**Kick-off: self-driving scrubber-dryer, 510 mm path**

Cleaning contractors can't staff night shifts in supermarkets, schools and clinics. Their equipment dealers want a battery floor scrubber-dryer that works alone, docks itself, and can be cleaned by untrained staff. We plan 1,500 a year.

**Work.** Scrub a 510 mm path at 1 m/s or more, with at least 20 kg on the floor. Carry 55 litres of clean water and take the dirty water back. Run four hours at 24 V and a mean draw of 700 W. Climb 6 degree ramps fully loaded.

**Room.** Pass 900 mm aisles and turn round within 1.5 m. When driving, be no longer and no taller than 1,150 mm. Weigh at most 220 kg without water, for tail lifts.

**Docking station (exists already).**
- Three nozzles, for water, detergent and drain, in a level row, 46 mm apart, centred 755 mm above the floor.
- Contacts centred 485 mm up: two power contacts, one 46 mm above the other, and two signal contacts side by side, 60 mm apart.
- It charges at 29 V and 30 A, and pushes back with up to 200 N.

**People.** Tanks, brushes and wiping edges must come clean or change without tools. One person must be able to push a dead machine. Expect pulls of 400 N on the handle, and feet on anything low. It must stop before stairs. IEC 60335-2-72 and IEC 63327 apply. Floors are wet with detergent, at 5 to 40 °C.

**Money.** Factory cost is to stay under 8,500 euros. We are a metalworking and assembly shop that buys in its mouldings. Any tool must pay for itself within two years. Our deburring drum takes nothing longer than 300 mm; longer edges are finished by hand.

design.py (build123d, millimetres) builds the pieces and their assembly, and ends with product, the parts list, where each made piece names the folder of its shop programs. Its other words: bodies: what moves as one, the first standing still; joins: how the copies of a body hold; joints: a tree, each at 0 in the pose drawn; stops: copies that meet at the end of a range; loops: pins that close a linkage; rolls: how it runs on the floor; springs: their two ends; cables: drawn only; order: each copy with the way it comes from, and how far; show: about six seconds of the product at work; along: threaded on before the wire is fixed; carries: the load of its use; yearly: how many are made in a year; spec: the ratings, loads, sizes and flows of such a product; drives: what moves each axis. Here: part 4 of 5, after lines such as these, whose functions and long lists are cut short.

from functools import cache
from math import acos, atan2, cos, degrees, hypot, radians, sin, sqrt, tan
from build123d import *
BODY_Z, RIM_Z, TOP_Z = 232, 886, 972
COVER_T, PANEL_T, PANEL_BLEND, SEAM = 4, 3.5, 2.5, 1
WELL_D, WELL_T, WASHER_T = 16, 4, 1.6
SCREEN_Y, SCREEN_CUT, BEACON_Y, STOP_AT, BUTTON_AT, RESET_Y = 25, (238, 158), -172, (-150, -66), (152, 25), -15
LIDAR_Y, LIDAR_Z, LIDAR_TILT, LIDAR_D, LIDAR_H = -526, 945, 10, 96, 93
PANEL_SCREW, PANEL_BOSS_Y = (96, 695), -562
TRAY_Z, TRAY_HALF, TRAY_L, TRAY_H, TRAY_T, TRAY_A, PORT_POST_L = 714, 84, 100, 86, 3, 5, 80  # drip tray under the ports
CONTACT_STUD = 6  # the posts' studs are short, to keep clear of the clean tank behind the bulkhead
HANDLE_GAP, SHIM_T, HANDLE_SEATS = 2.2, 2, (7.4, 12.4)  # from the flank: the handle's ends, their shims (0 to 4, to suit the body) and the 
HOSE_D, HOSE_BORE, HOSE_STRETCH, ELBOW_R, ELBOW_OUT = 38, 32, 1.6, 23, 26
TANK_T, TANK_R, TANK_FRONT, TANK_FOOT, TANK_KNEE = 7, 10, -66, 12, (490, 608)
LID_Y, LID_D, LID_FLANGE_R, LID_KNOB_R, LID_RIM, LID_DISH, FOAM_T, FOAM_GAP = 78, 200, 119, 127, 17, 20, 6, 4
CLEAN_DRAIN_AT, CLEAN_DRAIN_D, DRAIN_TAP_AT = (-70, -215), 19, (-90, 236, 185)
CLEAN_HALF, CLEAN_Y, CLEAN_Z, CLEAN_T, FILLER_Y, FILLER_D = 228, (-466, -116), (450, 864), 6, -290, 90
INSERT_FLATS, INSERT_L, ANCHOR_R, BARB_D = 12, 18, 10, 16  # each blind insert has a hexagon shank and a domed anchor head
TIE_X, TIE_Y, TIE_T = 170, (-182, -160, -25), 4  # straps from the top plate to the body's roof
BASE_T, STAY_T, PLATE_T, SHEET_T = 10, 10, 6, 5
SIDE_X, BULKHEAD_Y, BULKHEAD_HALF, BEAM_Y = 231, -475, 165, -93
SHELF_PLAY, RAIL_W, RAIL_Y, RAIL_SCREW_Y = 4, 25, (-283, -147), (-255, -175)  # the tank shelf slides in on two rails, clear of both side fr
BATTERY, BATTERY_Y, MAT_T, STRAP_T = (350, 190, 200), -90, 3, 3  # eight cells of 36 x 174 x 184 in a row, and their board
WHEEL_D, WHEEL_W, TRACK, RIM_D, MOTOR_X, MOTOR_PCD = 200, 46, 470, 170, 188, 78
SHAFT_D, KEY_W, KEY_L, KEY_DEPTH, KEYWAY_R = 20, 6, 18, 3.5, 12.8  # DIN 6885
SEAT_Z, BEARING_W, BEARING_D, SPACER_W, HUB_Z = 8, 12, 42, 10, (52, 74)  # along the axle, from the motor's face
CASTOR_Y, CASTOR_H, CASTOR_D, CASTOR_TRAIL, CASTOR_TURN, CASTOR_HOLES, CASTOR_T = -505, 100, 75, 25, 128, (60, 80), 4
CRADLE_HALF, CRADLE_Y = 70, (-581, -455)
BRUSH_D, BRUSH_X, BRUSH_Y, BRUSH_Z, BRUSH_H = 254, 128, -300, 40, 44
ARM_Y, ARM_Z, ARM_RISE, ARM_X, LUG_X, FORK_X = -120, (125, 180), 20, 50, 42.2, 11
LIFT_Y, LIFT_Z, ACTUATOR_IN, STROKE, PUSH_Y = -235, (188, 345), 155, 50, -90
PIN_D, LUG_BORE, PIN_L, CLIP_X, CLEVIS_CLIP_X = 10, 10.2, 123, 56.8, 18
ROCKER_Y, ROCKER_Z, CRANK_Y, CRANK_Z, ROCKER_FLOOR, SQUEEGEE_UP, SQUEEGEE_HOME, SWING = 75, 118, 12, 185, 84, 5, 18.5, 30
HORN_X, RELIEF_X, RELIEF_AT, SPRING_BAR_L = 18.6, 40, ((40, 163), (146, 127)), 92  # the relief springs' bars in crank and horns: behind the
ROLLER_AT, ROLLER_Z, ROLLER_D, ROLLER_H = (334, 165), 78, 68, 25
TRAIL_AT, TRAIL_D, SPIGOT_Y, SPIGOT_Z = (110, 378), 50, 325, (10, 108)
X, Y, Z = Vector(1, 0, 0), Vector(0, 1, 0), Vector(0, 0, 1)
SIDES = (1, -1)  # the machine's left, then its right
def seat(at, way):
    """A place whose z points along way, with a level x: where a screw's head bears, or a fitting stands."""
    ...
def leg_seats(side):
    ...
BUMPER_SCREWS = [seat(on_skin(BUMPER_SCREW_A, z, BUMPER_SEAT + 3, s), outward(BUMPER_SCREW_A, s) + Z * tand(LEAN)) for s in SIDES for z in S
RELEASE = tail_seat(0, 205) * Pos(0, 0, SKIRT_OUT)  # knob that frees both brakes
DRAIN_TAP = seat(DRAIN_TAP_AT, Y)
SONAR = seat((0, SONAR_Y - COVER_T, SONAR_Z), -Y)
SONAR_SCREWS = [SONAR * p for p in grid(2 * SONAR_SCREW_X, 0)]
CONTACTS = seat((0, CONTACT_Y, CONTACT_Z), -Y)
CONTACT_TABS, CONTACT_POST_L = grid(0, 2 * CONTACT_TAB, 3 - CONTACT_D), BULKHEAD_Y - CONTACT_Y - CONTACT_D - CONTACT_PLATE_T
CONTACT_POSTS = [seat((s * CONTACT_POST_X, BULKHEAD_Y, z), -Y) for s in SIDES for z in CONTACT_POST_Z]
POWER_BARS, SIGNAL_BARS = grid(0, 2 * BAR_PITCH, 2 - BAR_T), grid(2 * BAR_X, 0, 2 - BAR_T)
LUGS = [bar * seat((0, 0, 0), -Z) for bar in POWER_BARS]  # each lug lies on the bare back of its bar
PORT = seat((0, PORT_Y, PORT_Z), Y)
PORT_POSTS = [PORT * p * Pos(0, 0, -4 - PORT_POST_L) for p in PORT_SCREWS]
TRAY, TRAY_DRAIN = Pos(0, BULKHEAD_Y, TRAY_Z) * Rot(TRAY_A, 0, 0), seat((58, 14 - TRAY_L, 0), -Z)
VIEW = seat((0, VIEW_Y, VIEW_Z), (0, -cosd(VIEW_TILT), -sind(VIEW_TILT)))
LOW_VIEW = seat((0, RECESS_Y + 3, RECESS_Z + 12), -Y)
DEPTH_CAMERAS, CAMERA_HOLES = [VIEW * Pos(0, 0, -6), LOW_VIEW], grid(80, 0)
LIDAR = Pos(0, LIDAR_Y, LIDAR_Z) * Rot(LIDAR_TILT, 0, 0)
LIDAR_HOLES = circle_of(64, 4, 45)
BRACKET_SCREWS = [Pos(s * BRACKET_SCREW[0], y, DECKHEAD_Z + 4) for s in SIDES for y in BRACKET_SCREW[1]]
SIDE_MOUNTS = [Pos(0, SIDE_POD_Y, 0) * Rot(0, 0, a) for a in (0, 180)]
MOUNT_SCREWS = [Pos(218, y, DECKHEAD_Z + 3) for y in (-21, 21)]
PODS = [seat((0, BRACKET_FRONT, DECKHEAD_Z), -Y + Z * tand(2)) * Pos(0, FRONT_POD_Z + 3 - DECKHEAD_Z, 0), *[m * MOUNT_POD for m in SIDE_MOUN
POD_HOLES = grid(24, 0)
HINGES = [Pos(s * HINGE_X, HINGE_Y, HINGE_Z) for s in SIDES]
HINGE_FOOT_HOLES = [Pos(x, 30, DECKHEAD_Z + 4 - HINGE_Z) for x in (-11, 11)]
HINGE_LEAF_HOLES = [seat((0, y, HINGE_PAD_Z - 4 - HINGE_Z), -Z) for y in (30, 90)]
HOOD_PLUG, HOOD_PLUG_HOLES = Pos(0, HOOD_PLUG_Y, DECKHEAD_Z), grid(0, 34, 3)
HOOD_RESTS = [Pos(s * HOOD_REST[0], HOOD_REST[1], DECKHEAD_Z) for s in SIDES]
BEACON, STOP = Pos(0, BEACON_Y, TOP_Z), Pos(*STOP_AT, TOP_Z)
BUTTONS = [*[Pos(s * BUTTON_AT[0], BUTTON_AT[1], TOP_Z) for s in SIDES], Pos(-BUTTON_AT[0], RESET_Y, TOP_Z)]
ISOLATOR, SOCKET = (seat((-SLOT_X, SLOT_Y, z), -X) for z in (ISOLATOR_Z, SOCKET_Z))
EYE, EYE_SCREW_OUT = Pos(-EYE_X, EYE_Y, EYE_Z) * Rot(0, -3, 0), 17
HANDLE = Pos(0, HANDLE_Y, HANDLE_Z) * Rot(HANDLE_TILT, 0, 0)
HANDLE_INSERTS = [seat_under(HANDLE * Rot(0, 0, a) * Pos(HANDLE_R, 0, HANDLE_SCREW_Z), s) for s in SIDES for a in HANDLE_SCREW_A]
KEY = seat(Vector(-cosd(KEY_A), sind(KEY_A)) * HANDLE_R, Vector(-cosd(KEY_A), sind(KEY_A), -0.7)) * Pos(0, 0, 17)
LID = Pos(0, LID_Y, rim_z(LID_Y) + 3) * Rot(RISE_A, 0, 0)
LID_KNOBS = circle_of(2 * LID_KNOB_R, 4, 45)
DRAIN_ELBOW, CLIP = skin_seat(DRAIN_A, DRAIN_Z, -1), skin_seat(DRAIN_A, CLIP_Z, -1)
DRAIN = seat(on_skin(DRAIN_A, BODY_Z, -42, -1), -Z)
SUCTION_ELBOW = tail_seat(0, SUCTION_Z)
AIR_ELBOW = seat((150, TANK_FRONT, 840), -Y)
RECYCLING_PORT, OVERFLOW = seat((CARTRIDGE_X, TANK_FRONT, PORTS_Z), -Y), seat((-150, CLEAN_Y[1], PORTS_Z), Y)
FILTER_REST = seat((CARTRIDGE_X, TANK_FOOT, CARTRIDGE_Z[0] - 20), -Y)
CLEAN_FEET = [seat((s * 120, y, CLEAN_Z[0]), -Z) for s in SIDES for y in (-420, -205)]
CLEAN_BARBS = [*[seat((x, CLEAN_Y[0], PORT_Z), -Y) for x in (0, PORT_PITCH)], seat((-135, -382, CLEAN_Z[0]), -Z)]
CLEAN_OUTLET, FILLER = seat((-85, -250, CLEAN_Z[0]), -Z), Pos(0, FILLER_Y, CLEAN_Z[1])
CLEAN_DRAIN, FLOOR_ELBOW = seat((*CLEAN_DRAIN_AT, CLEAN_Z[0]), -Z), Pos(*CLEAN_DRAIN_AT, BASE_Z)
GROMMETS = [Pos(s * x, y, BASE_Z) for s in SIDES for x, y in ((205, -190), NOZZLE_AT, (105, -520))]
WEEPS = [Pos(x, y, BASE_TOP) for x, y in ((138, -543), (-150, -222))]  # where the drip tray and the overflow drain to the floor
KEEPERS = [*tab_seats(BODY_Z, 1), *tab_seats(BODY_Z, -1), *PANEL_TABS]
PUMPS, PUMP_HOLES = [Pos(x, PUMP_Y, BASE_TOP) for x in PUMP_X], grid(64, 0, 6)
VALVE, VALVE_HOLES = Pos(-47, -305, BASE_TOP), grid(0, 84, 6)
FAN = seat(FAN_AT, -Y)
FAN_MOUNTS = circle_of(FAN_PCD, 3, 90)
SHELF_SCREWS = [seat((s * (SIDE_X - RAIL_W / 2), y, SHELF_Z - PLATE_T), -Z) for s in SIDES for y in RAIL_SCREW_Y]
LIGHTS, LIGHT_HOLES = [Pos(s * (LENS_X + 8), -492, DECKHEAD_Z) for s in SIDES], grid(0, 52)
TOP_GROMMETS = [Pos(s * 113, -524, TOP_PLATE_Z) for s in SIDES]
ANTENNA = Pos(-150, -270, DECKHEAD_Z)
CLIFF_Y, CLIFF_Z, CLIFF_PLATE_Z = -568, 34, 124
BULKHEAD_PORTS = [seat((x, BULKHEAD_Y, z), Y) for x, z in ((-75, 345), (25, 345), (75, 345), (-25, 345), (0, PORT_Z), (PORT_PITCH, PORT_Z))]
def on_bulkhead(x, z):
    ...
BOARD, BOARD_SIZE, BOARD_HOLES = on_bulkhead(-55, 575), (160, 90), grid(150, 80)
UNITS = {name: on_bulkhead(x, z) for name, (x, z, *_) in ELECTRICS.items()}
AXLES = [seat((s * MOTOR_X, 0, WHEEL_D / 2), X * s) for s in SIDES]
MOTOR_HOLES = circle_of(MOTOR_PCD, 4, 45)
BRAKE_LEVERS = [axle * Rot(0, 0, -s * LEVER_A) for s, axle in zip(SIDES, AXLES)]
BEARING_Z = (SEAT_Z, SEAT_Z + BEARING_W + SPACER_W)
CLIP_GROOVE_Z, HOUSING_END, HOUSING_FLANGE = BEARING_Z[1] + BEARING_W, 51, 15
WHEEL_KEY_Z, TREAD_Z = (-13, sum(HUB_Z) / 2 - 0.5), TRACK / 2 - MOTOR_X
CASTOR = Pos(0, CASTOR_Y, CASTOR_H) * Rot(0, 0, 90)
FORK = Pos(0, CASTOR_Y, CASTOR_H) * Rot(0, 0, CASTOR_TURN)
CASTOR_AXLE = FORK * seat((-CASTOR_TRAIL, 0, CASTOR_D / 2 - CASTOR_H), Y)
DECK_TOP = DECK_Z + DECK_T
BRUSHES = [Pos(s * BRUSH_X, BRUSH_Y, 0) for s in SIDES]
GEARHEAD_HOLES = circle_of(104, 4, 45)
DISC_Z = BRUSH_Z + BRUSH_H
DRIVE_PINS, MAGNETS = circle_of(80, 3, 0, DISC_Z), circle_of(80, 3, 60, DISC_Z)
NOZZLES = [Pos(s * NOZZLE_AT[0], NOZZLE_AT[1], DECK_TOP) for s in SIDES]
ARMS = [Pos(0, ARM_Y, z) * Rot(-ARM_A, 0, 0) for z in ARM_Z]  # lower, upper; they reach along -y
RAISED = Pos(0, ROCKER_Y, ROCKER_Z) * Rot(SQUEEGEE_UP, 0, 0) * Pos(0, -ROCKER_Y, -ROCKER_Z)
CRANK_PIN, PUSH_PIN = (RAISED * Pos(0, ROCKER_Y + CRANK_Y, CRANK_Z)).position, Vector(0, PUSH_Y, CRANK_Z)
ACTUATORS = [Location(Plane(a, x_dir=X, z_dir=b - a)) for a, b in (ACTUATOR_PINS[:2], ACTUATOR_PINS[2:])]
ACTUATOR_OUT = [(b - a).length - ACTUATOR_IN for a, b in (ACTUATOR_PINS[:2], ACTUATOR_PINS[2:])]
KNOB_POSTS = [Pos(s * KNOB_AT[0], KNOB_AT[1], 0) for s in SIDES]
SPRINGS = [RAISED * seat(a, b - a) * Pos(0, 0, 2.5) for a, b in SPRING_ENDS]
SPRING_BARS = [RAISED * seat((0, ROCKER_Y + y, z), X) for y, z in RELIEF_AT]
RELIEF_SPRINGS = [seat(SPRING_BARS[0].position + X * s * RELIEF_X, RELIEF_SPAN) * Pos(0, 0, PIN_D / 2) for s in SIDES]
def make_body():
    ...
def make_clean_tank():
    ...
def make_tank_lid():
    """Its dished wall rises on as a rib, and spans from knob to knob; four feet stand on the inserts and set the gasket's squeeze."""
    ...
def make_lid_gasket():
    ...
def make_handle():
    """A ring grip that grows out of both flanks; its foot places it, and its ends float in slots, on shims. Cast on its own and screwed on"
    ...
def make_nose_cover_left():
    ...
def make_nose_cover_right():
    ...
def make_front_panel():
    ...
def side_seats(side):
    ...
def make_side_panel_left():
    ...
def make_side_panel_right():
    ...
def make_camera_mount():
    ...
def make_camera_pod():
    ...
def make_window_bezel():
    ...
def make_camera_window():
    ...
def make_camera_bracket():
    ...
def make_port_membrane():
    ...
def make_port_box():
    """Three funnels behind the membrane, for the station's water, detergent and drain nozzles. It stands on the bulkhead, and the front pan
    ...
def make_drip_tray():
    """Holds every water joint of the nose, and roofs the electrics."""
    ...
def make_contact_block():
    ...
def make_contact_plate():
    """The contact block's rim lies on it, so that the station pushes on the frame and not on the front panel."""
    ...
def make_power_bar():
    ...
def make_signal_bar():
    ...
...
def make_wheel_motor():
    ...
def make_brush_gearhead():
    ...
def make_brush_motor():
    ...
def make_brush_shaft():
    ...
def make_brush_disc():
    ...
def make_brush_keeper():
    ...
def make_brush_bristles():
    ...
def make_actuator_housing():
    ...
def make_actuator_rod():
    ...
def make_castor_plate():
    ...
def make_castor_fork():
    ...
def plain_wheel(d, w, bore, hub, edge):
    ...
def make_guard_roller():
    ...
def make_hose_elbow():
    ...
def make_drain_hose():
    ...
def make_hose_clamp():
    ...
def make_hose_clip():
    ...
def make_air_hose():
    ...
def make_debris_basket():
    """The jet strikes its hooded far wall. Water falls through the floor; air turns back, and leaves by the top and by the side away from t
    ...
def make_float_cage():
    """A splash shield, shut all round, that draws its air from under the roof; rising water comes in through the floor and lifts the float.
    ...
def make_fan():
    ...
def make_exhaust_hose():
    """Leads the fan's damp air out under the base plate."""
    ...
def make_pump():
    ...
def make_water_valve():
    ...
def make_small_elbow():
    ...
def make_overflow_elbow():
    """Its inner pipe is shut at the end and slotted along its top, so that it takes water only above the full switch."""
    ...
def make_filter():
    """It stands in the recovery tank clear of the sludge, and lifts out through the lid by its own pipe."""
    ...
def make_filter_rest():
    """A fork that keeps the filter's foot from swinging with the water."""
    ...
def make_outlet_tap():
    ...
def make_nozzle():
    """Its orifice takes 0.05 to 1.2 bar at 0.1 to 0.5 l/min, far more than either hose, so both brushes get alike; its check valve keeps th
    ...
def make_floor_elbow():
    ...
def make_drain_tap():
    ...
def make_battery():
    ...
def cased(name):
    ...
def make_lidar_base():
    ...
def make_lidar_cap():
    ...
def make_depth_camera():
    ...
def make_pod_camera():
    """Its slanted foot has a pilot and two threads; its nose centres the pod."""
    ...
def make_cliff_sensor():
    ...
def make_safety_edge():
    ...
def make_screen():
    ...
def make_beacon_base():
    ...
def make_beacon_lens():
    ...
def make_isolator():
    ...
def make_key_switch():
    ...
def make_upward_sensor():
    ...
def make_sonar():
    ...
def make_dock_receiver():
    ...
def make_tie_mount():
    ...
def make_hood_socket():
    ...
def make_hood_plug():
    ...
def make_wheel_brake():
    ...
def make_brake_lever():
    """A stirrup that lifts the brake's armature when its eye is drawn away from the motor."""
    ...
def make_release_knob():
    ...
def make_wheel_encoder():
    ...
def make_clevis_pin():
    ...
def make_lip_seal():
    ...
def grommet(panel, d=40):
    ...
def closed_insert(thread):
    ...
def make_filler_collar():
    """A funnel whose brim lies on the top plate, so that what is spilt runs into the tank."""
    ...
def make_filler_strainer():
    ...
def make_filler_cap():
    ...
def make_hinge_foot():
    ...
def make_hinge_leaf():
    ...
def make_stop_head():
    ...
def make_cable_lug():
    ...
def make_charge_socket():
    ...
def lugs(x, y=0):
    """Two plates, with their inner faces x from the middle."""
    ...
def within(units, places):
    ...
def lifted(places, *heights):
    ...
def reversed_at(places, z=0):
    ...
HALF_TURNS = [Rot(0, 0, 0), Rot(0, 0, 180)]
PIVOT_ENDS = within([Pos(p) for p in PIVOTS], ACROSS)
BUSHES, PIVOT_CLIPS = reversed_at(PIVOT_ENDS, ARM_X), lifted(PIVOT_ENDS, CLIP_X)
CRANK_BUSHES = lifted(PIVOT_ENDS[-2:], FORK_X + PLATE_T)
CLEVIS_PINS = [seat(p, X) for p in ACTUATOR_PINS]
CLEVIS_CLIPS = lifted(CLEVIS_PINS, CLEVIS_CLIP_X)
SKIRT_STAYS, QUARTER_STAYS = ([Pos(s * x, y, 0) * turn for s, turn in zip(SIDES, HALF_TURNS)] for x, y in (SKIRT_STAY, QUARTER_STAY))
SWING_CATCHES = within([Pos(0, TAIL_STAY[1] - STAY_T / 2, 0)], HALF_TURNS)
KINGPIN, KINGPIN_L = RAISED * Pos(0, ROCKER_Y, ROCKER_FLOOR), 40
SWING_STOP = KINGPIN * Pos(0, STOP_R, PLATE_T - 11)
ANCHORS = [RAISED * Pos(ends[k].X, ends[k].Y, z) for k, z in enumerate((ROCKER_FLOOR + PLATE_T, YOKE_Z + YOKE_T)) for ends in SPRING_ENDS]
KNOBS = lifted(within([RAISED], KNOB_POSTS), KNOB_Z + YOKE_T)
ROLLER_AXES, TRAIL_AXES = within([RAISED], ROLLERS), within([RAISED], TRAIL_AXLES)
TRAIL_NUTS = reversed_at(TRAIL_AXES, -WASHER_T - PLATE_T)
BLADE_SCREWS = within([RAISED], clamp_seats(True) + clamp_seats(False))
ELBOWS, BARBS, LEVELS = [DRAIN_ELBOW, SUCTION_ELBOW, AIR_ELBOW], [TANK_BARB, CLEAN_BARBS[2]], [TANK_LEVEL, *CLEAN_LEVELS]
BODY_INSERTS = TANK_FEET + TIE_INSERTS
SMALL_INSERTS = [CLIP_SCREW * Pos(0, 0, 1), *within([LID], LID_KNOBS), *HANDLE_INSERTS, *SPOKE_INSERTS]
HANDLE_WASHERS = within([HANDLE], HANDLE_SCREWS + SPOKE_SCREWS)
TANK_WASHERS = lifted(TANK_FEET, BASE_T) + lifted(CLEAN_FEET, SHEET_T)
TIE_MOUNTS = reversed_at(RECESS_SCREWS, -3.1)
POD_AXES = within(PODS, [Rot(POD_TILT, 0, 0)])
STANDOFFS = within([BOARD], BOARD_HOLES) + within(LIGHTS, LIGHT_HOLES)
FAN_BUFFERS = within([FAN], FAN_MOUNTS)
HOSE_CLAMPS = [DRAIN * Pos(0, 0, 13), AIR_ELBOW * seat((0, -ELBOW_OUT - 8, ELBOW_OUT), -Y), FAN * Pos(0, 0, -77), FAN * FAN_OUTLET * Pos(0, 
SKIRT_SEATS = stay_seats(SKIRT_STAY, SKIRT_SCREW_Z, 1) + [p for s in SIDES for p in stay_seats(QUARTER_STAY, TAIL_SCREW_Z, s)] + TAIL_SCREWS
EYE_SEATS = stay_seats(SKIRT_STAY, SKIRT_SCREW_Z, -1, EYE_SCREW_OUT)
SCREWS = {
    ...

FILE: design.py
    "Middle side screw": ("ISO7380 M4x25", [side_seats(s)[1] for s in SIDES]),
    "Lower side screw": ("ISO7380 M4x30", [side_seats(s)[2] for s in SIDES]),
    "Mount screw": ("ISO7380 M5x8", within(SIDE_MOUNTS, MOUNT_SCREWS)),
    "Pod screw": ("ISO7380 M3x8", reversed_at(within(PODS[:1], POD_HOLES), -4) + reversed_at(within(PODS[1:], POD_HOLES), -3)),
    "Lidar screw": ("ISO4762 M4x12", reversed_at(within([LIDAR], LIDAR_HOLES), -4)),
    "Lidar bracket screw": ("ISO7380 M5x10", BRACKET_SCREWS),
    "Visor screw": ("ISO7380 M5x8", leg_seats(1) + leg_seats(-1)),
    "Hinge leaf screw": ("TAPPING 4.2x13", within(HINGES, HINGE_LEAF_HOLES)),
    "Hinge foot screw": ("ISO4762 M5x10", within(HINGES, HINGE_FOOT_HOLES)),
    "Bumper screw": ("ISO7380 M6x12", lifted(BUMPER_SCREWS, WASHER_T)),
    "Nose screw": ("ISO7380 M4x10", SONAR_SCREWS),
    "Skirt screw": ("ISO7380 M6x12", lifted(SKIRT_SEATS, WASHER_T)),
    "Sensor bracket screw": ("ISO7380 M6x25", lifted(EYE_SEATS, WASHER_T)),
}


def copies(piece, places):
    return [p * piece for p in places]


def screws(name):
    size, places = SCREWS[name]
    return copies(screw(size), places)


if __name__ == "__main__":
    assembly = Compound(children=[
        make_base_plate(),  # Base plate-1
        *copies(make_wheel_cheek(), lugs(MOTOR_X)),  # Wheel cheek
        *copies(make_cheek_gusset(), HALF_TURNS),  # Cheek gusset
        *copies(make_deck_hanger(), lugs(LUG_X, ARM_Y)),  # Deck hanger
        *copies(make_rocker_hanger(), lugs(LUG_X, ROCKER_Y)),  # Rocker hanger
        *copies(make_actuator_hanger(), lugs(FORK_X, PUSH_PIN.Y)),  # Actuator hanger
        *copies(make_actuator_post(), lugs(FORK_X, LIFT_Y)),  # Actuator post
        make_castor_cradle(),  # Castor cradle-1
        make_nose_stay(),  # Nose stay-1
        *copies(make_skirt_stay(), SKIRT_STAYS),  # Skirt stay
        *copies(make_bumper_stay(), lifted(BUMPER_SCREWS[::2], -3)),  # Bumper stay
        *copies(make_tail_stay(), QUARTER_STAYS),  # Tail stay
        *copies(make_swing_catch(), SWING_CATCHES),  # Swing catch
        *copies(make_side_frame(), [Pos(SIDE_X, 0, 0), Pos(-SIDE_X - SHEET_T, 0, 0)]),  # Side frame
        make_bulkhead(),  # Bulkhead-1
        make_top_beam(),  # Top beam-1
        make_shelf_ledge(),  # Shelf ledge-1
        *copies(make_shelf_rail(), [Pos(s * (SIDE_X - RAIL_W / 2), 0, 0) for s in SIDES]),  # Shelf rail
        *copies(ring(5.3, 15, 2), SHELF_SCREWS),  # Shelf washer
        make_tank_shelf(),  # Tank shelf-1
        make_top_plate(),  # Top plate-1
        *copies(make_tank_tie(), [Pos(s * TIE_X, 0, 0) for s in SIDES]),  # Tank tie
        *copies(grommet(BASE_T), GROMMETS),  # Floor grommet
        *copies(grommet(SHEET_T), BULKHEAD_PORTS[:4]),  # Wall grommet
        *copies(grommet(SHEET_T, 28), TOP_GROMMETS),  # Top grommet
        *copies(shoulder_screw(8, 4, 6, 6, 13, 4), KEEPERS),  # Keeper stud

        *copies(make_wheel_reducer(), AXLES),  # Wheel reducer
        *copies(make_wheel_reducer_output(), AXLES),  # Wheel reducer output
        *copies(make_wheel_motor(), AXLES),  # Wheel motor
        *copies(make_wheel_brake(), AXLES),  # Wheel brake
        *copies(make_wheel_encoder(), AXLES),  # Wheel encoder
        *copies(make_brake_lever(), BRAKE_LEVERS),  # Brake lever
        RELEASE * stepped((12, -30, 0), (20, 0, 6)),  # Release barrel-1
        RELEASE * make_release_knob(),  # Release knob-1
        RELEASE * seat((0, 0, -COVER_T), -Z) * ring(12, 22, 5),  # Release nut-1
        *copies(make_wheel_shaft(), AXLES),  # Wheel shaft
        *copies(make_key(), lifted(AXLES, *WHEEL_KEY_Z)),  # Wheel key
        *copies(make_bearing_housing(), AXLES),  # Bearing housing
        *copies(ring(SHAFT_D, 27, BEARING_W), lifted(AXLES, *BEARING_Z)),  # Bearing inner ring
        *copies(ring(27.6, BEARING_D, BEARING_W), lifted(AXLES, *BEARING_Z)),  # Bearing outer ring
        *copies(make_shaft_sleeve(), lifted(lifted(AXLES, *BEARING_Z), BEARING_W)),  # Shaft sleeve
        *copies(make_bearing_spacer(), lifted(AXLES, SEAT_Z + BEARING_W)),  # Bearing spacer
        *copies(make_circlip(), lifted(AXLES, CLIP_GROOVE_Z)),  # Circlip
        *copies(make_lip_seal(), lifted(AXLES, HOUSING_END - 7)),  # Lip seal
        *copies(make_wheel_hub(), AXLES),  # Wheel hub
        *copies(make_tyre(), AXLES),  # Tyre
        *copies(make_wheel_cap(), AXLES),  # Wheel cap
        *copies(ring(13, 35, 5), lifted(AXLES, HUB_Z[1])),  # Axle washer
        *copies(lock_nut(12), lifted(AXLES, HUB_Z[1] + 5)),  # Axle nut
        CASTOR * make_castor_plate(),  # Castor plate-1
        FORK * make_castor_fork(),  # Castor fork-1
        CASTOR_AXLE * plain_wheel(CASTOR_D, 30, 8.1, 35.6, 9),  # Castor wheel-1

        make_deck_plate(),  # Deck plate-1
        *copies(make_deck_shroud(), [Pos(0, 0, 0), Pos(0, 2 * BRUSH_Y, 0) * Rot(0, 0, 180)]),  # Deck shroud
        *copies(make_deck_tower(), lugs(LUG_X, BRUSH_Y)),  # Deck tower
        make_splash_skirt(),  # Splash skirt-1
        make_splash_strap(),  # Splash strap-1
        *copies(make_brush_gearhead(), BRUSHES),  # Brush gearhead
        *copies(make_brush_motor(), BRUSHES),  # Brush motor
        *copies(make_brush_shaft(), BRUSHES),  # Brush shaft
        *copies(make_key(), lifted(BRUSHES, DISC_Z + 2)),  # Brush key
        *copies(make_brush_hub(), BRUSHES),  # Brush hub
        *copies(ring(6.4, 30, 1.5), lifted(BRUSHES, DISC_Z - 13.5)),  # Brush washer
        *copies(sleeve(0, 8, 16, 0.8), lifted(within(BRUSHES, DRIVE_PINS), -8)),  # Drive pin
        *copies(ring(0, 20, 5), within(BRUSHES, MAGNETS)),  # Magnet
        *copies(make_brush_disc(), BRUSHES),  # Brush disc
        *copies(make_brush_keeper(), BRUSHES),  # Brush keeper
        *copies(make_brush_bristles(), BRUSHES),  # Brush bristles
        *copies(make_nozzle(), NOZZLES),  # Nozzle
        *copies(make_lift_arm(), within(ARMS, lugs(ARM_X))),  # Lift arm
        *copies(make_arm_tie(), [ARMS[0] * Pos(0, lift_eye().Y, 0), ARMS[1] * Pos(0, -45, 0)]),  # Arm tie
        *copies(make_arm_lug(), within(ARMS[:1], lugs(FORK_X, lift_eye().Y))),  # Arm lug
        *copies(flanged_bush(PIN_D, 7), BUSHES + CRANK_BUSHES),  # Pivot bush
        *copies(make_pivot_pin(), PIVOT_ENDS[::2]),  # Pivot pin
        *copies(make_e_clip(), PIVOT_CLIPS),  # Pivot clip
        *copies(make_actuator_housing(), ACTUATORS),  # Actuator housing
        *copies(ring(0, 38, 58), within(ACTUATORS, [Pos(38, 0, 44)])),  # Actuator motor
        *copies(make_actuator_rod(), [p * Pos(0, 0, out) for p, out in zip(ACTUATORS, ACTUATOR_OUT)]),  # Actuator rod
        *copies(make_clevis_pin(), CLEVIS_PINS),  # Clevis pin
        *copies(make_e_clip(), CLEVIS_CLIPS),  # Clevis clip

        RAISED * make_rocker(),  # Rocker-1
        *copies(make_rocker_crank(), within([RAISED], lugs(FORK_X, ROCKER_Y))),  # Rocker crank
        *copies(make_rocker_horn(), within([RAISED], lugs(HORN_X, ROCKER_Y))),  # Rocker horn
        *copies(make_spring_bar(), SPRING_BARS),  # Spring bar
        *copies(make_relief_spring(), RELIEF_SPRINGS),  # Relief spring
        KINGPIN * Rot(180, 0, 0) * shoulder_screw(16, KINGPIN_L, 12, 22, 24, 10),  # Kingpin-1
        KINGPIN * Pos(0, 0, PLATE_T) * Rot(0, 0, 30) * make_kingpin_nut(),  # Kingpin nut-1
        *copies(flanged_bush(16, 12), [KINGPIN * Pos(0, 0, -1.1), KINGPIN * seat((0, 0, 1.1 - KINGPIN_L), -Z)]),  # Swing bush
        KINGPIN * Pos(0, 0, 1.1 - KINGPIN_L) * make_swing_hub(),  # Swing hub-1
        SWING_STOP * make_swing_stop(),  # Swing stop-1
        RAISED * make_yoke(),  # Yoke-1
        *copies(make_spring_anchor(), ANCHORS),  # Spring anchor
        *copies(make_centring_spring(), SPRINGS),  # Centring spring
        RAISED * make_squeegee_carrier(),  # Squeegee carrier-1
        RAISED * make_rear_wall(),  # Rear wall-1
        RAISED * make_front_wall(),  # Front wall-1
        RAISED * make_rear_blade(),  # Rear blade-1
        RAISED * make_front_blade(),  # Front blade-1
        RAISED * make_rear_band(),  # Rear band-1
        RAISED * make_front_band(),  # Front band-1
        *copies(stepped((4, -10, 0), (16, 0, 3.5)), BLADE_SCREWS),  # Thumb screw
        RAISED * Pos(0, SPIGOT_Y, SPIGOT_Z[0]) * make_hose_spigot(),  # Hose spigot-1
        *copies(make_knob_post(), within([RAISED], KNOB_POSTS)),  # Knob post
        *copies(star_knob(40, 8, 20, 5, 14), KNOBS),  # Squeegee knob
        *copies(make_roller_stud(), ROLLER_AXES),  # Roller stud
        *copies(make_guard_roller(), lifted(ROLLER_AXES, (ROLLER_Z + STUD_Z) / 2)),  # Guard roller
        *copies(ring(6.4, 30, 1.5), lifted(ROLLER_AXES, STUD_Z)),  # Roller washer
        *copies(lock_nut(6), lifted(ROLLER_AXES, STUD_Z + 1.5)),  # Roller nut
        *copies(make_trail_arm(), within([RAISED], lugs(TRAIL_AT[0] - PLATE_T))),  # Trail arm
        *copies(shoulder_screw(8, 20, 6, 16, 13, 5.5), TRAIL_AXES),  # Trail axle
        *copies(ring(6.4, 12, WASHER_T), reversed_at(TRAIL_AXES)),  # Trail washer
        *copies(lock_nut(6), TRAIL_NUTS),  # Trail nut
        *copies(plain_wheel(TRAIL_D, 17, 8.2, 19.6, 4), lifted(TRAIL_AXES, 10)),  # Trail wheel

        make_body(),  # Body-1
        make_clean_tank(),  # Clean tank-1
        *copies(closed_insert(8), BODY_INSERTS + CLEAN_FEET),  # Foot insert
        *copies(closed_insert(6), SMALL_INSERTS),  # Small insert
        *copies(ring(8.4, 24, 2), TANK_WASHERS),  # Tank washer
        LID * make_lid_gasket(),  # Lid gasket-1
        LID * Pos(0, 0, FOAM_GAP) * make_tank_lid(),  # Tank lid-1
        *copies(star_knob(32, 6, 20, 5, 8), lifted(within([LID], LID_KNOBS), FOAM_GAP + 3)),  # Lid knob
        FILLER * make_filler_collar(),  # Filler collar-1
        FILLER * make_filler_strainer(),  # Filler strainer-1
        FILLER * make_filler_cap(),  # Filler cap-1
        RECYCLING_PORT * make_small_elbow(),  # Small elbow-1
        OVERFLOW * make_overflow_elbow(),  # Overflow elbow-1
        *copies(make_hose_elbow(), ELBOWS),  # Hose elbow
        SUCTION_ELBOW * make_debris_basket(),  # Debris basket-1
        AIR_ELBOW * make_float_cage(),  # Float cage-1
        DRAIN * stepped((HOSE_D, -TANK_T, 0), (HOSE_D + 6, 0, 2), (HOSE_BORE, 2, 24), bore=HOSE_BORE - 4),  # Drain spigot-1
        make_drain_hose(),  # Drain hose-1
        CLIP * make_hose_clip(),  # Hose clip-1
        make_air_hose(),  # Air hose-1
        make_exhaust_hose(),  # Exhaust hose-1
        *copies(make_hose_clamp(), HOSE_CLAMPS),  # Hose clamp
        *copies(stepped((BARB_D, -8, 0), (22, 0, 3), (12, 3, 20), bore=8), BARBS),  # Hose barb
        *copies(stepped((BARB_D - 1, -36, -8), (BARB_D, -8, 0), (22, 0, 3), (12, 3, 34), bore=8), CLEAN_BARBS[:2]),  # Fill valve
        *copies(stepped((BARB_D + 0.5, -9, 0), (22, 0, 2), bore=11.6), LEVELS),  # Switch seal
        *copies(stepped((11.5, -60, -12), (12, -12, 2), (22, 2, 8)), LEVELS),  # Level switch
        CLEAN_OUTLET * make_outlet_tap(),  # Outlet tap-1
        CLEAN_DRAIN * stepped((CLEAN_DRAIN_D + 5, -CLEAN_T, 0), (32, 0, 3), (CLEAN_DRAIN_D, 3, 30), bore=CLEAN_DRAIN_D - 4),  # Drain barb-1
        FLOOR_ELBOW * make_floor_elbow(),  # Floor elbow-1
        DRAIN_TAP * make_drain_tap(),  # Drain tap-1
        *copies(ring(24, 32, 5), [FLOOR_ELBOW * Pos(0, 0, BASE_T), *reversed_at([DRAIN_TAP], -WELL_T)]),  # Back nut
        *copies(stepped((12, -10, 0), (17, 0, 5), (12, 5, 20), bore=8), WEEPS),  # Floor outlet
        *copies(make_pump(), PUMPS),  # Pump
        VALVE * make_water_valve(),  # Water valve-1
        RECYCLING_PORT * make_filter(),  # Recycling filter-1
        FILTER_REST * make_filter_rest(),  # Filter rest-1
        make_fan_bracket(),  # Fan bracket-1

        FAN * make_fan(),  # Suction fan-1
        *copies(stepped((4, -10, 25), (15, 0, 15)), FAN_BUFFERS),  # Fan buffer
        *copies(lock_nut(4), lifted(FAN_BUFFERS, 18)),  # Fan nut

        make_battery_mat(),  # Battery mat-1
        make_battery(),  # Battery-1
        make_battery_strap(),  # Battery strap-1
        *copies(make_strap_pad(), [Pos(s * (BATTERY[0] / 2 - 36), BATTERY_Y, 0) for s in SIDES]),  # Strap pad
        make_battery_stop(),  # Battery stop-1
        UNITS["Wheel driver"] * cased("Wheel driver"),  # Wheel driver-1
        UNITS["Tool driver"] * cased("Tool driver"),  # Tool driver-1
        UNITS["Computer"] * cased("Computer"),  # Computer-1
        UNITS["Converter"] * cased("Converter"),  # Converter-1
        UNITS["Safety relay"] * cased("Safety relay"),  # Safety relay-1
        UNITS["Fuse block"] * cased("Fuse block"),  # Fuse block-1
        UNITS["Contactor"] * cased("Contactor"),  # Contactor-1
        UNITS["Main fuse"] * cased("Main fuse"),  # Main fuse-1
        UNITS["Speaker"] * cased("Speaker"),  # Speaker-1
        UNITS["Charge diode"] * cased("Charge diode"),  # Charge diode-1
        UNITS["Key relay"] * cased("Key relay"),  # Key relay-1
        HOOD_PLUG * make_hood_socket(),  # Hood socket-1
        HOOD_PLUG * make_hood_plug(),  # Hood plug-1
        *copies(standoff(3, 5.5, 8, 6), STANDOFFS),  # Standoff
        BOARD * Pos(0, 0, 8) * make_controller_board(),  # Controller board-1
        *copies(make_light_board(), lifted(LIGHTS, 8)),  # Light board
        ANTENNA * sleeve(0, 50, 14, 2),  # Antenna-1
        *copies(make_cliff_plate(), [Pos(CRADLE_HALF, 0, 0), Pos(-CRADLE_HALF - 2, 0, 0)]),  # Cliff plate
        *copies(make_cliff_sensor(), [Pos(s * CRADLE_HALF, CLIFF_Y, CLIFF_Z) * turn for s, turn in zip(SIDES, HALF_TURNS)]),  # Cliff sensor

        HANDLE * make_handle(),  # Handle-1
        *copies(ring(6.4, 18, SHIM_T), HANDLE_INSERTS),  # Handle shim
        *copies(ring(6.4, 12, WASHER_T), HANDLE_WASHERS),  # Handle washer
        HANDLE * KEY * make_key_switch(),  # Key switch-1
        make_nose_cover_left(),  # Nose cover left-1
        make_nose_cover_right(),  # Nose cover right-1
        make_front_panel(),  # Front panel-1
        *copies(make_panel_post(), [on_bulkhead(s * PANEL_SCREW[0], PANEL_SCREW[1]) for s in SIDES]),  # Panel post
        VIEW * make_window_bezel(),  # Window bezel-1
        VIEW * make_camera_window(),  # Camera window-1
        make_camera_bracket(),  # Camera bracket-1
        *copies(make_depth_camera(), DEPTH_CAMERAS),  # Depth camera
        LOW_VIEW * Pos(0, 20, 3) * make_dock_receiver(),  # Dock receiver-1
        *copies(make_tie_mount(), TIE_MOUNTS),  # Tie mount
        PORT * make_port_membrane(),  # Port membrane-1
        PORT * make_port_box(),  # Port box-1
        TRAY * make_drip_tray(),  # Drip tray-1
        *copies(stepped((26, -TRAY_T - 2, -TRAY_T), (20.4, -TRAY_T, 0), (26, 0, 2), bore=11), BULKHEAD_PORTS[4:]),  # Tray grommet
        *copies(standoff(4, 7, PORT_POST_L, 8), PORT_POSTS),  # Port post
        CONTACTS * make_contact_block(),  # Contact block-1
        make_contact_plate(),  # Contact plate-1
        *copies(standoff(4, 7, CONTACT_POST_L, CONTACT_STUD, 8), CONTACT_POSTS),  # Contact post
        *copies(make_power_bar(), within([CONTACTS], POWER_BARS)),  # Power bar
        *copies(make_cable_lug(), within([CONTACTS], LUGS)),  # Cable lug
        *copies(ring(5.3, 11, 1.2), lifted(within([CONTACTS], LUGS), 1)),  # Lug washer
        *copies(make_signal_bar(), within([CONTACTS], SIGNAL_BARS)),  # Signal bar
        make_side_panel_left(),  # Side panel left-1
        make_side_panel_right(),  # Side panel right-1
        ISOLATOR * make_isolator(),  # Isolator-1
        SOCKET * make_charge_socket(),  # Charge socket-1
        *copies(ring(24, 32, 5), reversed_at([ISOLATOR, SOCKET], -3)),  # Socket nut
        *copies(make_camera_mount(), SIDE_MOUNTS),  # Camera mount
        *copies(make_camera_pod(), POD_AXES),  # Camera pod
        *copies(make_pod_camera(), PODS),  # Pod camera
        make_lidar_bracket(),  # Lidar bracket-1
        LIDAR * make_lidar_base(),  # Lidar base-1
        LIDAR * stepped((LIDAR_D - 1, 18, LIDAR_H - 9)),  # Lidar window-1
        LIDAR * Pos(0, 0, LIDAR_H - 9) * make_lidar_cap(),  # Lidar cap-1
        make_visor_left(),  # Visor left-1
        make_visor_right(),  # Visor right-1
        make_light_lens_left(),  # Light lens left-1
        make_light_lens_right(),  # Light lens right-1
        make_hood(),  # Hood-1
        *copies(make_hinge_foot(), HINGES),  # Hinge foot
        *copies(make_hinge_leaf(), HINGES),  # Hinge leaf
        *copies(stepped((10, -3, 0)), reversed_at(HOOD_RESTS)),  # Hood rest
        Pos(0, SCREEN_Y, TOP_Z) * make_screen(),  # Screen-1
        BEACON * make_beacon_base(),  # Beacon base-1
        BEACON * make_beacon_lens(),  # Beacon lens-1
        STOP * stepped((22, -44, 0), (28, 0, 7)),  # Stop button-1
        STOP * make_stop_head(),  # Stop head-1
        *copies(stepped((22, -30, 0), (25, 0, 2), (17, 2, 3)), BUTTONS),  # Push button
        *copies(ring(22, 29, 6), reversed_at([BEACON, STOP, *BUTTONS], -COVER_T)),  # Button nut
        make_bumper(),  # Bumper-1
        make_safety_edge(),  # Safety edge-1
        SONAR * make_sonar(),  # Sonar-1
        SONAR * seat((0, 0, -COVER_T), -Z) * ring(18, 25, 4),  # Sonar nut-1
        make_wheel_skirt_left(),  # Wheel skirt left-1
        make_wheel_skirt_right(),  # Wheel skirt right-1
        make_tail_skirt(),  # Tail skirt-1
        make_sensor_bracket(),  # Sensor bracket-1
        EYE * make_upward_sensor(),  # Upward sensor-1
        EYE * seat((0, 0, -3), -Z) * ring(16, 20.5, 4),  # Sensor nut-1
        *copies(ring(6.4, 11, WASHER_T), BUMPER_SCREWS + SKIRT_SEATS + EYE_SEATS),  # Skirt washer

        *screws("Housing screw"),  # Housing screw
        *screws("Castor screw"),  # Castor screw
        *screws("Gearhead screw"),  # Gearhead screw
        *screws("Brush hub screw"),  # Brush hub screw
        *screws("Splash screw"),  # Splash screw
        *screws("Cliff plate screw"),  # Cliff plate screw
        *screws("Cliff sensor screw"),  # Cliff sensor screw
        *screws("Strap screw"),  # Strap screw
        *screws("Pump screw"),  # Pump screw
        *screws("Fan bracket screw"),  # Fan bracket screw
        *screws("Clean tank screw"),  # Clean tank screw
        *screws("Shelf screw"),  # Shelf screw
        *screws("Body screw"),  # Body screw
        *screws("Short handle screw"),  # Short handle screw
        *screws("Long handle screw"),  # Long handle screw
        *screws("Key set screw"),  # Key set screw
        *screws("Hose clip screw"),  # Hose clip screw
        *screws("Unit screw"),  # Unit screw
        *screws("Board screw"),  # Board screw
        *screws("Post screw"),  # Post screw
        *screws("Top plate screw"),  # Top plate screw
        *screws("Cover screw"),  # Cover screw
        *screws("Camera screw"),  # Camera screw
        *screws("Camera bracket screw"),  # Camera bracket screw
        *screws("Port screw"),  # Port screw
        *screws("Bar screw"),  # Bar screw
        *screws("Contact block screw"),  # Contact block screw
        *screws("Panel screw"),  # Panel screw
        *screws("Upper side screw"),  # Upper side screw
        *screws("Middle side screw"),  # Middle side screw
        *screws("Lower side screw"),  # Lower side screw
        *screws("Mount screw"),  # Mount screw
        *screws("Lidar screw"),  # Lidar screw
        *screws("Lidar bracket screw"),  # Lidar bracket screw
        *screws("Visor screw"),  # Visor screw
        *screws("Hinge leaf screw"),  # Hinge leaf screw
        *screws("Hinge foot screw"),  # Hinge foot screw
        *screws("Bumper screw"),  # Bumper screw
        *screws("Nose screw"),  # Nose screw
        *screws("Skirt screw"),  # Skirt screw
        *screws("Sensor bracket screw"),  # Sensor bracket screw
        *screws("Wheel cap screw"),  # Wheel cap screw
        *screws("Spoke screw"),  # Spoke screw
        *screws("Tie screw"),  # Tie screw
        *screws("Tie bolt"),  # Tie bolt
        *screws("Lug screw"),  # Lug screw
        *screws("Pod screw"),  # Pod screw
        *screws("Contact plate screw"),  # Contact plate screw
        *screws("Contact tab screw"),  # Contact tab screw
        *screws("Recess screw"),  # Recess screw
        *screws("Hood socket screw"),  # Hood socket screw
    ])


# ==== Pieces
def made(material, finish, names, **words):
    return {name: {"folder": name.lower().replace(" ", "_"), "material": material, "finish": finish, **words} for name in names.split(", ")}


def bought(name, material, finish, grams, threads=None, **words):
    return {"bought": name, "material": material, "finish": finish, "grams": grams, **({"threads": threads} if threads else {}), **words}


def point(v):
    return [round(c, 4) + 0.0 for c in (v.position if isinstance(v, Location) else Vector(v))]


def along(place):
    return point(place.z_axis.direction)


PITCH = {3: 0.5, 4: 0.7, 5: 0.8, 6: 1.0, 8: 1.25, 12: 1.75, 16: 1.0, 18: 1.0, 22: 1.5, 24: 1.5}


def female(d, start, end, places=(Pos(),), male=False):
    return [{"male": male, "d": d, "pitch": PITCH[d], "from": point(p * Pos(0, 0, start)), "to": point(p * Pos(0, 0, end))} for p in places]


def male(d, start, end):
    return female(d, start, end, male=True)


STEEL, STAINLESS, SPRING_STEEL, IRON = "mild steel S235", "stainless steel 304", "stainless spring steel 301", "ductile iron"
ALLOY, SOFT_ALLOY, CAST_ALLOY = "aluminium 6061-T6", "aluminium 5052-H32", "aluminium A356"
SILVER, CHARCOAL, NIGHT = "#8b9093 paint", "#3d3936 paint", "#232224 paint"
WHEEL_DRIVE = "brushless gear motor 24 V 300 W, planetary 25:1, 20 mm keyed bore, 38 spigot, with spring brake, monitored hand release and 1024-line encoder"
BRUSH_DRIVE = "brushless gear motor 24 V 200 W, 14:1, 220 rpm, 20 mm keyed shaft, IP65"
ACTUATOR = "electric linear actuator 24 V 3 A, 750 N, 12 mm/s, stroke 50, self-locking, IP66, with end switches and potentiometer"
SWIVEL_CASTOR = "heavy-duty swivel castor, top plate 100 x 80, 75 x 30 polyurethane on iron, 200 kg"
RELEASE_UNIT = "turn-to-lock pull knob for a Bowden cable, M12 barrel, stroke 15"
BRUSH = "disc scrubbing brush 254 mm, polypropylene, with steel keeper ring"
LIDAR_UNIT = "32-beam 3D lidar 12 V 12 W, Ethernet"
HINGE = "friction torque hinge 4 N m on a pedestal, with stop at 80 degrees"  # two hold the hood's 7.3 N m, and 25 N at the scoop lifts it
BEACON_UNIT = "LED beacon 24 V 3 W, 50 mm, M22 stud"
STOP_UNIT = "emergency stop button 22 mm, low 30 mm head, twist release, 2 NC"
HOOD_CONNECTOR = "sealed keyed connector, 20 ways, latching plug and flanged socket"
WET_SCREWS = ("Short handle screw", "Long handle screw", "Spoke screw", "Port screw", "Lug screw", "Key set screw", "Hose clip screw", "Splash screw", "Brush hub screw", "Gearhead screw")

PIECES = {
    **made(STEEL, "black paint", "Base plate, Wheel cheek, Cheek gusset, Deck hanger, Rocker hanger, Actuator hanger, Actuator post, Castor cradle, Nose stay, "
           "Skirt stay, Bumper stay, Tail stay, Side frame, Bulkhead, Top beam, Shelf ledge, Tank shelf, Top plate, Tank tie, Battery strap, Fan bracket, "
           "Deck plate, Deck shroud, Deck tower, Lift arm, Arm tie, Arm lug, Rocker, Rocker crank, Swing stop, Battery stop, "
           "Swing catch, Shelf rail, Rocker horn, Contact plate"),
    **made(STAINLESS, "stainless steel", "Splash strap, Cliff plate, Yoke, Swing hub, Squeegee carrier, Rear wall, Front wall, Rear band, "
           "Front band, Hose spigot, Knob post, Roller stud, Trail arm, Pivot pin, Shaft sleeve, Spring bar"),
    **made(SPRING_STEEL, "stainless steel", "Centring spring, Relief spring"),
    **made("steel C45", "blackened steel", "Wheel shaft"),
    **made(ALLOY, "aluminium", "Bearing housing, Bearing spacer, Brush hub, Panel post"),
    **made(IRON, "grey paint", "Wheel hub"),
    **made(CAST_ALLOY, SILVER, "Handle"),
    **made(CAST_ALLOY, "#55504d paint", "Lidar bracket"),
    **made(SOFT_ALLOY, SILVER, "Camera mount"),
    **made(SOFT_ALLOY, "aluminium", "Camera bracket, Window bezel, Wheel cap"),
    **made("brass C360", "nickel", "Power bar, Signal bar"),
    **made("HDPE", "#8b9093 plastic", "Body"),
    **made("HDPE", "white plastic", "Clean tank"),
    **made("ABS", SILVER, "Nose cover left, Nose cover right, Side panel left, Side panel right"),
    **made("ABS", CHARCOAL, "Front panel, Bumper, Wheel skirt left, Wheel skirt right, Tail skirt, Sensor bracket"),
    **made("ABS", "#3d3936 plastic", "Camera pod, Port box, Drip tray"),
    **made("PC-ABS", "#343131 paint", "Hood"),
    **made("PC-ABS", NIGHT, "Visor left, Visor right"),
    **made("PC", "#e3d6d4 plastic", "Light lens left, Light lens right"),
    **made("copolyester", "clear", "Tank lid"),
    **made("acrylic", "clear", "Camera window"),
    **made("PA6-GF30 V0", "black plastic", "Contact block"),
    **made("rubber NR", "grey rubber", "Tyre"),
    **made("rubber NR", "#35c4ee rubber", "Rear blade, Front blade"),
    **made("rubber EPDM", "#33302e rubber", "Port membrane, Splash skirt, Battery mat"),
    **made("foam", "black rubber", "Lid gasket, Strap pad"),
    **made("FR4", "green plastic", "Controller board"),
    **made("FR4", "white plastic", "Light board"),

    **{name: {"bought": size, "finish": "blackened steel"} for name, (size, _) in SCREWS.items()},
    **{name: {"bought": SCREWS[name][0], "material": "stainless steel A2", "finish": "stainless steel"} for name in WET_SCREWS},
    **{name: {"bought": size} for name, size in {
        "Bearing inner ring": "BEARING 6004", "Bearing outer ring": "BEARING 6004", "Axle nut": "ISO7040 M12",
        "Roller nut": "ISO7040 M6", "Fan nut": "ISO10511 M4", "Pivot clip": "DIN6799 8", "Clevis clip": "DIN6799 8",
        "Trail nut": "ISO7040 M6", "Magnet": "MAGNET 20x5", "Hood rest": "FOOT 10x3"}.items()},
    "Drive pin": {"bought": "ISO2338 8x16", "material": "stainless steel A2", "finish": "stainless steel"},
    "Axle washer": bought("hardened washer DIN6340 M12, 13 x 35 x 5", "steel", "zinc steel", 32),
    "Skirt washer": bought("small washer ISO7092 M6, 6.4 x 11 x 1.6", "steel", "blackened steel", 0.8),
    "Tank washer": bought("large washer ISO7093 M8, 8.4 x 24 x 2", "steel", "zinc steel", 6),
    "Shelf washer": bought("thick washer DIN7349 M5, 5.3 x 15 x 2", "steel", "zinc steel", 2.4),
    "Handle shim": bought("pack of shim washers 6.4 x 18 x 0.5, 2 thick as drawn", "stainless steel", "stainless steel", 3.5),
    "Lug washer": bought("conical washer DIN6796 M5, 5.3 x 11 x 1.2", "stainless steel", "stainless steel", 0.7),
    "Cable lug": bought("tinned crimp lug 6 mm2, M5, 90 degrees", "copper", "nickel", 5),
    "Kingpin nut": bought("weld nut DIN929 M12", "steel", "black paint", 15, female(12, 0, 10)),
    **dict.fromkeys(("Brush washer", "Roller washer"), bought("penny washer M6, 6.4 x 30 x 1.5", "stainless steel", "stainless steel", 8)),
    **dict.fromkeys(("Wheel key", "Brush key"), bought("parallel key DIN6885 A 6 x 6 x 18", "steel", "steel", 5)),
    "Circlip": bought("internal circlip DIN472 42 x 1.75", "spring steel", "blackened steel", 6, flexible=True),
    "Lip seal": bought("rotary shaft seal 25 x 42 x 7, type AS, nbr", "rubber NBR", "black rubber", 13),
    "Pivot bush": bought("flanged plain bush 10 x 12 x 7, flange 18, plastic", "acetal (POM)", "dark grey plastic", 0.6),
    "Swing bush": bought("flanged plain bush 16 x 18 x 12, flange 24, wrapped bronze with PTFE lining, ISO 3547", "bronze", "bronze", 6),
    "Clevis pin": bought("clevis pin 10 x 40, grooved for an E-clip", "stainless steel", "stainless steel", 31),
    "Kingpin": bought("shoulder screw 16 x 40, M12, stainless", "stainless steel", "stainless steel", 112, male(12, 0, -22)),
    "Trail axle": bought("shoulder screw 8 x 20, M6 x 16, stainless", "stainless steel", "stainless steel", 16, male(6, 0, -16)),
    **dict.fromkeys(("Trail washer", "Handle washer"), {"bought": "ISO7089 M6", "material": "stainless steel A2", "finish": "stainless steel"}),
    "Keeper stud": bought("shoulder screw 8 x 4, M6, low head", "steel", "zinc steel", 6, male(6, 0, -6)),
    "Thumb screw": bought("knurled thumb screw DIN653 M4 x 10", "stainless steel", "stainless steel", 6, male(4, 0, -10)),
    "Spring anchor": bought("headed spring anchor post M5, 35 high", "stainless steel", "stainless steel", 6, male(5, 0, -5)),
    "Standoff": bought("hexagon standoff M3 x 8, male and female", "brass", "nickel", 2, male(3, 0, -6) + female(3, 8, 2)),
    "Port post": bought("hexagon standoff M4 x 80, male and female", "stainless steel", "stainless steel", 27, male(4, 0, -8) + female(4, PORT_POST_L, PORT_POST_L - 8)),
    "Contact post": bought(f"hexagon standoff M4 x 100, male and female, stud {CONTACT_STUD} long", "stainless steel", "stainless steel", 33, male(4, 0, -CONTACT_STUD) + female(4, CONTACT_POST_L, CONTACT_POST_L - 8)),
    "Tie mount": bought("screw-on cable tie mount 10 x 16", "PA6", "black plastic", 2),
    "Squeegee knob": bought("star knob 40, stud M8 x 20", "PA6", "black plastic", 32, male(8, 0, -20)),
    "Lid knob": bought("star knob 32, stud M6 x 20", "PA6", "black plastic", 17, male(6, 0, -20)),
    "Fan buffer": bought("rubber buffer mount 15 x 15 M4, two studs 10 mm", "rubber", "black rubber", 9, male(4, 0, -10) + male(4, 15, 25)),
    "Floor grommet": bought("rubber grommet for a 40 mm hole, 10 mm panel", "rubber", "black rubber", 8, flexible=True),
    "Wall grommet": bought("rubber grommet for a 40 mm hole, 5 mm panel", "rubber", "black rubber", 7, flexible=True),
    "Top grommet": bought("rubber grommet for a 28 mm hole, 5 mm panel", "rubber", "black rubber", 4, flexible=True),
    "Tray grommet": bought("sealing grommet for a 20 mm hole, 3 mm panel, 12 mm pipe", "rubber EPDM", "black rubber", 3, flexible=True),
    "Foot insert": bought("blind mould-in tank insert M8 with hexagon shank and anchor head", "brass", "brass", 22, female(8, 0, -14)),
    "Small insert": bought("blind mould-in tank insert M6 with hexagon shank and anchor head", "brass", "brass", 24, female(6, 0, -14)),
    "Hinge foot": bought(HINGE, "zinc", "black paint", 190),
    "Hinge leaf": bought(HINGE, "zinc", "black paint", 90),

    "Wheel reducer": bought(WHEEL_DRIVE, "steel", "steel", 2200, female(8, 0, -17, MOTOR_HOLES)),
    "Wheel reducer output": bought(WHEEL_DRIVE, "steel", "steel", 170),
    "Wheel motor": bought(WHEEL_DRIVE, "aluminium", "black paint", 1900),
    "Wheel brake": bought(WHEEL_DRIVE, "steel", "zinc steel", 650),
    "Wheel encoder": bought(WHEEL_DRIVE, "PA6", "black plastic", 60),
    "Brake lever": bought(WHEEL_DRIVE, "steel", "zinc steel", 50),
    "Release barrel": bought(RELEASE_UNIT, "stainless steel", "stainless steel", 35, male(12, 0, -16)),
    "Release knob": bought(RELEASE_UNIT, "PA6", "#c0283a plastic", 9),
    "Release nut": bought("panel nut M12", "stainless steel", "stainless steel", 10, female(12, 0, 5)),
    "Brush gearhead": bought(BRUSH_DRIVE, "aluminium", "aluminium", 1600, female(6, DECK_TOP, DECK_TOP + 14, GEARHEAD_HOLES)),
    "Brush motor": bought(BRUSH_DRIVE, "steel", "black paint", 2000),
    "Brush shaft": bought(BRUSH_DRIVE, "stainless steel", "stainless steel", 240, female(6, DISC_Z - 11.5, DISC_Z + 6.5)),
    "Brush disc": bought(BRUSH, "PP", "black plastic", 600),
    "Brush keeper": bought(BRUSH, "steel", "zinc steel", 92),
    "Brush bristles": bought(BRUSH, "PP bristles", "white plastic", 250),
    "Actuator housing": bought(ACTUATOR, "aluminium", "aluminium", 400),
    "Actuator motor": bought(ACTUATOR, "steel", "black paint", 273),
    "Actuator rod": bought(ACTUATOR, "stainless steel", "chrome", 217),
    "Castor plate": bought(SWIVEL_CASTOR, "zinc steel", "zinc steel", 310),
    "Castor fork": bought(SWIVEL_CASTOR, "zinc steel", "blackened steel", 300),
    "Castor wheel": bought(SWIVEL_CASTOR, "polyurethane", "#c4141c plastic", 380),
    "Guard roller": bought("wall roller 68 x 25, bore 10", "polyurethane", "#4d4a49 plastic", 90),
    "Trail wheel": bought("wheel 50 x 17, bore 8", "polyurethane", "grey plastic", 35),

    "Suction fan": bought("brushless bypass suction fan 24 V 400 W with its driver", "aluminium", "aluminium", 2300, female(4, 0, -11, FAN_MOUNTS)),
    "Pump": bought("self-priming diaphragm pump 24 V 20 W, 3 l/min, 3 bar, passes 1 mm solids", "PP", "black plastic", 480),
    "Water valve": bought("solenoid water valve 24 V 5 W, 12 mm inlet barb, two 10 mm outlet barbs", "PA6", "black plastic", 135),
    "Recycling filter": bought("rinsable five-stage suction filter 76 x 300, 1000 to 50 micron, on a plug-in dip pipe", "PP", "blue plastic", 620),
    "Filter rest": bought("spin-weld tank plug 38 with a fork for 14 mm pipe", "HDPE", "white plastic", 35),
    "Small elbow": bought("weld-in tank elbow for 12 mm hose, with inner spigot", "HDPE", "white plastic", 8),
    "Overflow elbow": bought("weld-in tank elbow for 12 mm hose, inner spigot shut at its end and slotted along its top", "HDPE", "white plastic", 8),
    "Outlet tap": bought("weld-in tank tap, 12 mm barb", "HDPE", "black plastic", 40),
    "Nozzle": bought("metering nozzle M12, 10 mm barb, 1 mm orifice, with 0.1 bar check valve", "brass", "brass", 20, male(12, 0, -10)),
    "Floor outlet": bought("hose nozzle M12, 12 mm barb", "brass", "brass", 20, male(12, 0, -10)),
    "Drain barb": bought("spin-weld tank barb 19 mm", "HDPE", "white plastic", 7),
    "Floor elbow": bought("bulkhead elbow M24, two 19 mm barbs", "PP", "black plastic", 17, male(24, 0, 17)),
    "Drain tap": bought("quarter-turn bulkhead drain tap M24, 19 mm barb", "PP", "black plastic", 35, male(24, 0, -14)),
    "Back nut": bought("back nut M24 x 1.5", "PP", "black plastic", 2, female(24, 0, 5)),
    "Hose barb": bought("spin-weld tank barb 12 mm", "HDPE", "white plastic", 4),
    "Fill valve": bought("spin-weld tank inlet with non-return valve, 12 mm", "HDPE", "white plastic", 9),  # the inlets lie under the full level
    "Hose elbow": bought("weld-in tank elbow for 32 mm hose", "HDPE", "#3d3936 plastic", 45),
    "Drain spigot": bought("spin-weld tank spigot for 32 mm hose", "HDPE", "black plastic", 12),
    "Debris basket": bought("hooded debris basket 100 x 100 x 54 with 0.5 mm mesh liner, snap fit 38", "PP", "black plastic", 75),
    "Float cage": bought("float shut-off with flap, in a splash cup with demister foam, snap fit 38", "PP", "black plastic", 80),
    "Filler collar": bought("rubber filler funnel for a 90 mm hole", "rubber EPDM", "black rubber", 100),
    "Filler strainer": bought("filler strainer basket 82 x 100, 200 micron", "PP", "white plastic", 45),
    "Filler cap": bought("vented push-in rubber tank cap 78 mm", "rubber EPDM", "blue rubber", 90),
    "Drain hose": bought("corrugated drain hose 32 mm with cuffs, one with a quarter-turn tap", "TPE", "#2a2a2c plastic", 260, flexible=True),
    "Air hose": bought("vacuum hose 32 mm with cuffs", "TPE", "black plastic", 240, flexible=True),
    "Exhaust hose": bought("elbow hose 32 mm, 90 degrees, legs cut to length", "TPE", "black plastic", 90, flexible=True),
    "Hose clamp": bought("worm-drive hose clamp 32-50, DIN3017", "stainless steel", "stainless steel", 20),
    "Hose clip": bought("latching hose clip 35 mm", "PA6", "black plastic", 12),
    "Switch seal": bought("rubber compression seal for a 16 mm hole", "rubber EPDM", "black rubber", 2),
    "Level switch": bought("float level switch 24 V, side mounting 16 mm", "PP", "white plastic", 20),

    "Battery": bought("LiFePO4 battery 24 V 120 Ah with protection board (BMS) and thermistors", "steel", "black paint", 28000),
    "Wheel driver": bought("two-axis brushless servo driver 24 V 2 x 30 A, CAN, with brake outputs, safe stop, safe direction and safe torque off", "aluminium", "black paint", 480),
    "Tool driver": bought("motor driver 24 V, 2 x 20 A brushless and 2 x 5 A bridges with position inputs, CAN, safe torque off", "aluminium", "black paint", 480),
    "Computer": bought("navigation computer 32 TOPS, 12 V 25 W, with IMU and radio", "aluminium", "aluminium", 750),
    "Converter": bought("DC-DC converter 24 V to 12 V 8 A", "aluminium", "aluminium", 190),
    "Safety relay": bought("programmable two-channel safety relay 24 V, 45 wide, twelve inputs, eight safe outputs, one volt-free contact, CAN", "PA6", "yellow plastic", 230),
    "Key relay": bought("solid-state power relay 24 V 30 A with key input, key-state contact and 30 s off-delay", "aluminium", "black paint", 40),
    "Hood socket": bought(HOOD_CONNECTOR, "PA6", "grey plastic", 20),
    "Hood plug": bought(HOOD_CONNECTOR, "PA6", "grey plastic", 22),
    "Fuse block": bought("blade fuse block 32 V 100 A, six ways on two feeds, with negative bus", "PA6", "black plastic", 170),
    "Contactor": bought("DC contactor 24 V 100 A, with mirror contact and precharge", "PA6", "black plastic", 260),
    "Main fuse": bought("bolt-down fuses 32 V, 100 A and 40 A, in a two-way holder with a common feed", "PA6", "black plastic", 120),
    "Charge diode": bought("ideal-diode module 40 V 50 A, two inputs and one output", "aluminium", "black paint", 55),
    "Speaker": bought("boxed loudspeaker 8 ohm 5 W", "ABS", "black plastic", 60),
    "Antenna": bought("LTE and Wi-Fi puck antenna, adhesive", "ABS", "black plastic", 35),
    "Isolator": bought("battery isolator switch 48 V 200 A", "PA6", "#b3161d plastic", 120, male(24, 0, -14)),
    "Charge socket": bought("charging socket 4 poles: two of 40 A for 6 mm2, and two pilots that the plug bridges", "zinc", "chrome", 90, male(24, 0, -14)),
    "Socket nut": bought("panel nut M24 x 1.5", "brass", "nickel", 13, female(24, 0, 5)),
    "Button nut": bought("fixing ring M22 x 1.5", "PA6", "grey plastic", 3, female(22, 0, 6)),
    "Key switch": bought("key switch 12 mm, 24 V, with key", "zinc", "black plastic", 22),
    "Stop button": bought(STOP_UNIT, "PA6", "chrome", 35, male(22, 0, -14)),
    "Stop head": bought(STOP_UNIT, "PA6", "#c0283a plastic", 7),
    "Push button": bought("push button 22 mm, one gold make contact, IP65", "stainless steel", "stainless steel", 30, male(22, 0, -14)),
    "Beacon base": bought(BEACON_UNIT, "PC", "#55504d plastic", 25, male(22, 0, -18)),
    "Beacon lens": bought(BEACON_UNIT, "PC", "#f5b80a plastic", 40),
    "Screen": bought("touch screen 10.1 inch, 12 V 6 W, with adhesive gasket", "glass", "black plastic", 720),
    "Lidar base": bought(LIDAR_UNIT, "aluminium", "aluminium", 330, female(4, 0, 10, LIDAR_HOLES)),
    "Lidar window": bought(LIDAR_UNIT, "PC", "#0b0b0d plastic", 520),
    "Lidar cap": bought(LIDAR_UNIT, "aluminium", "aluminium", 120),
    "Depth camera": bought("stereo depth camera module 5 V 2 W, USB", "aluminium", "black paint", 36, female(3, 0, -11, CAMERA_HOLES)),
    "Pod camera": bought("wide-angle camera 5 V 1 W, USB, on a 25 degree foot", "aluminium", "#0b0b0d plastic", 24, female(3, 0, 6.5, POD_HOLES)),
    "Dock receiver": bought("infrared docking receiver 3.3 V", "PC", "#33302e plastic", 6),
    "Cliff sensor": bought("time-of-flight cliff sensor 24 V", "ABS", "#33302e plastic", 45, female(4, 0, -10, [seat((0, 0, z), X) for z in (12, 38)])),
    "Upward sensor": bought("time-of-flight side sensor 24 V, M16 x 1", "aluminium", "#55504d paint", 30, male(16, 0, -12)),
    "Sensor nut": bought("ring nut M16 x 1", "brass", "nickel", 4, female(16, 0, 4)),
    "Sonar": bought("ultrasonic sensor 24 V, M18 x 1", "aluminium", "aluminium", 15, male(18, 0, -24)),
    "Sonar nut": bought("ring nut M18 x 1", "brass", "nickel", 8, female(18, 0, 4)),
    "Safety edge": bought("pressure-sensitive safety edge 16 x 10, adhesive, with end caps", "rubber EPDM", "#33302e rubber", 130),
}


# ==== Bodies, joins and joints
def each(name, *numbers):
    """Copies by their numbers; one number n gives the first n."""
    return [f"{name}-{k}" for k in (numbers if len(numbers) > 1 else range(1, numbers[0] + 1))]


def set_of(k, singles, pairs=""):
    """The copies of the kth like unit, which has one of each of the singles and two of each of the pairs."""
    return [f"{name}-{k}" for name in singles.split(", ") if name] + [c for name in pairs.split(", ") if name for c in each(name, 2 * k - 1, 2 * k)]


def joined(how, host, guests):
    return [[guest, host, how] for guest in guests]


def hinge(name, on, moves, at, axis=None, **words):
    return {"name": name, "type": "hinge", "on": on, "moves": moves, "at": point(at), "axis": point(axis) if axis else along(at), **words}


HANDS, LIFTS = {1: "left", 2: "right"}, {1: "deck", 2: "squeegee"}
UNDER_BASE = set_of(1, "Castor cradle", "Wheel cheek, Deck hanger, Rocker hanger, Actuator hanger, Skirt stay, Bumper stay, Tail stay, Swing catch")
ON_BASE = set_of(1, "Bulkhead, Battery stop", "Actuator post, Side frame")
ON_CARRIER = set_of(1, "Hose spigot", "Knob post, Roller stud, Trail arm")
IN_HUB = {k: {name: each(name, 3 * k - 2, 3 * k - 1, 3 * k) for name in ("Drive pin", "Magnet")} for k in HANDS}
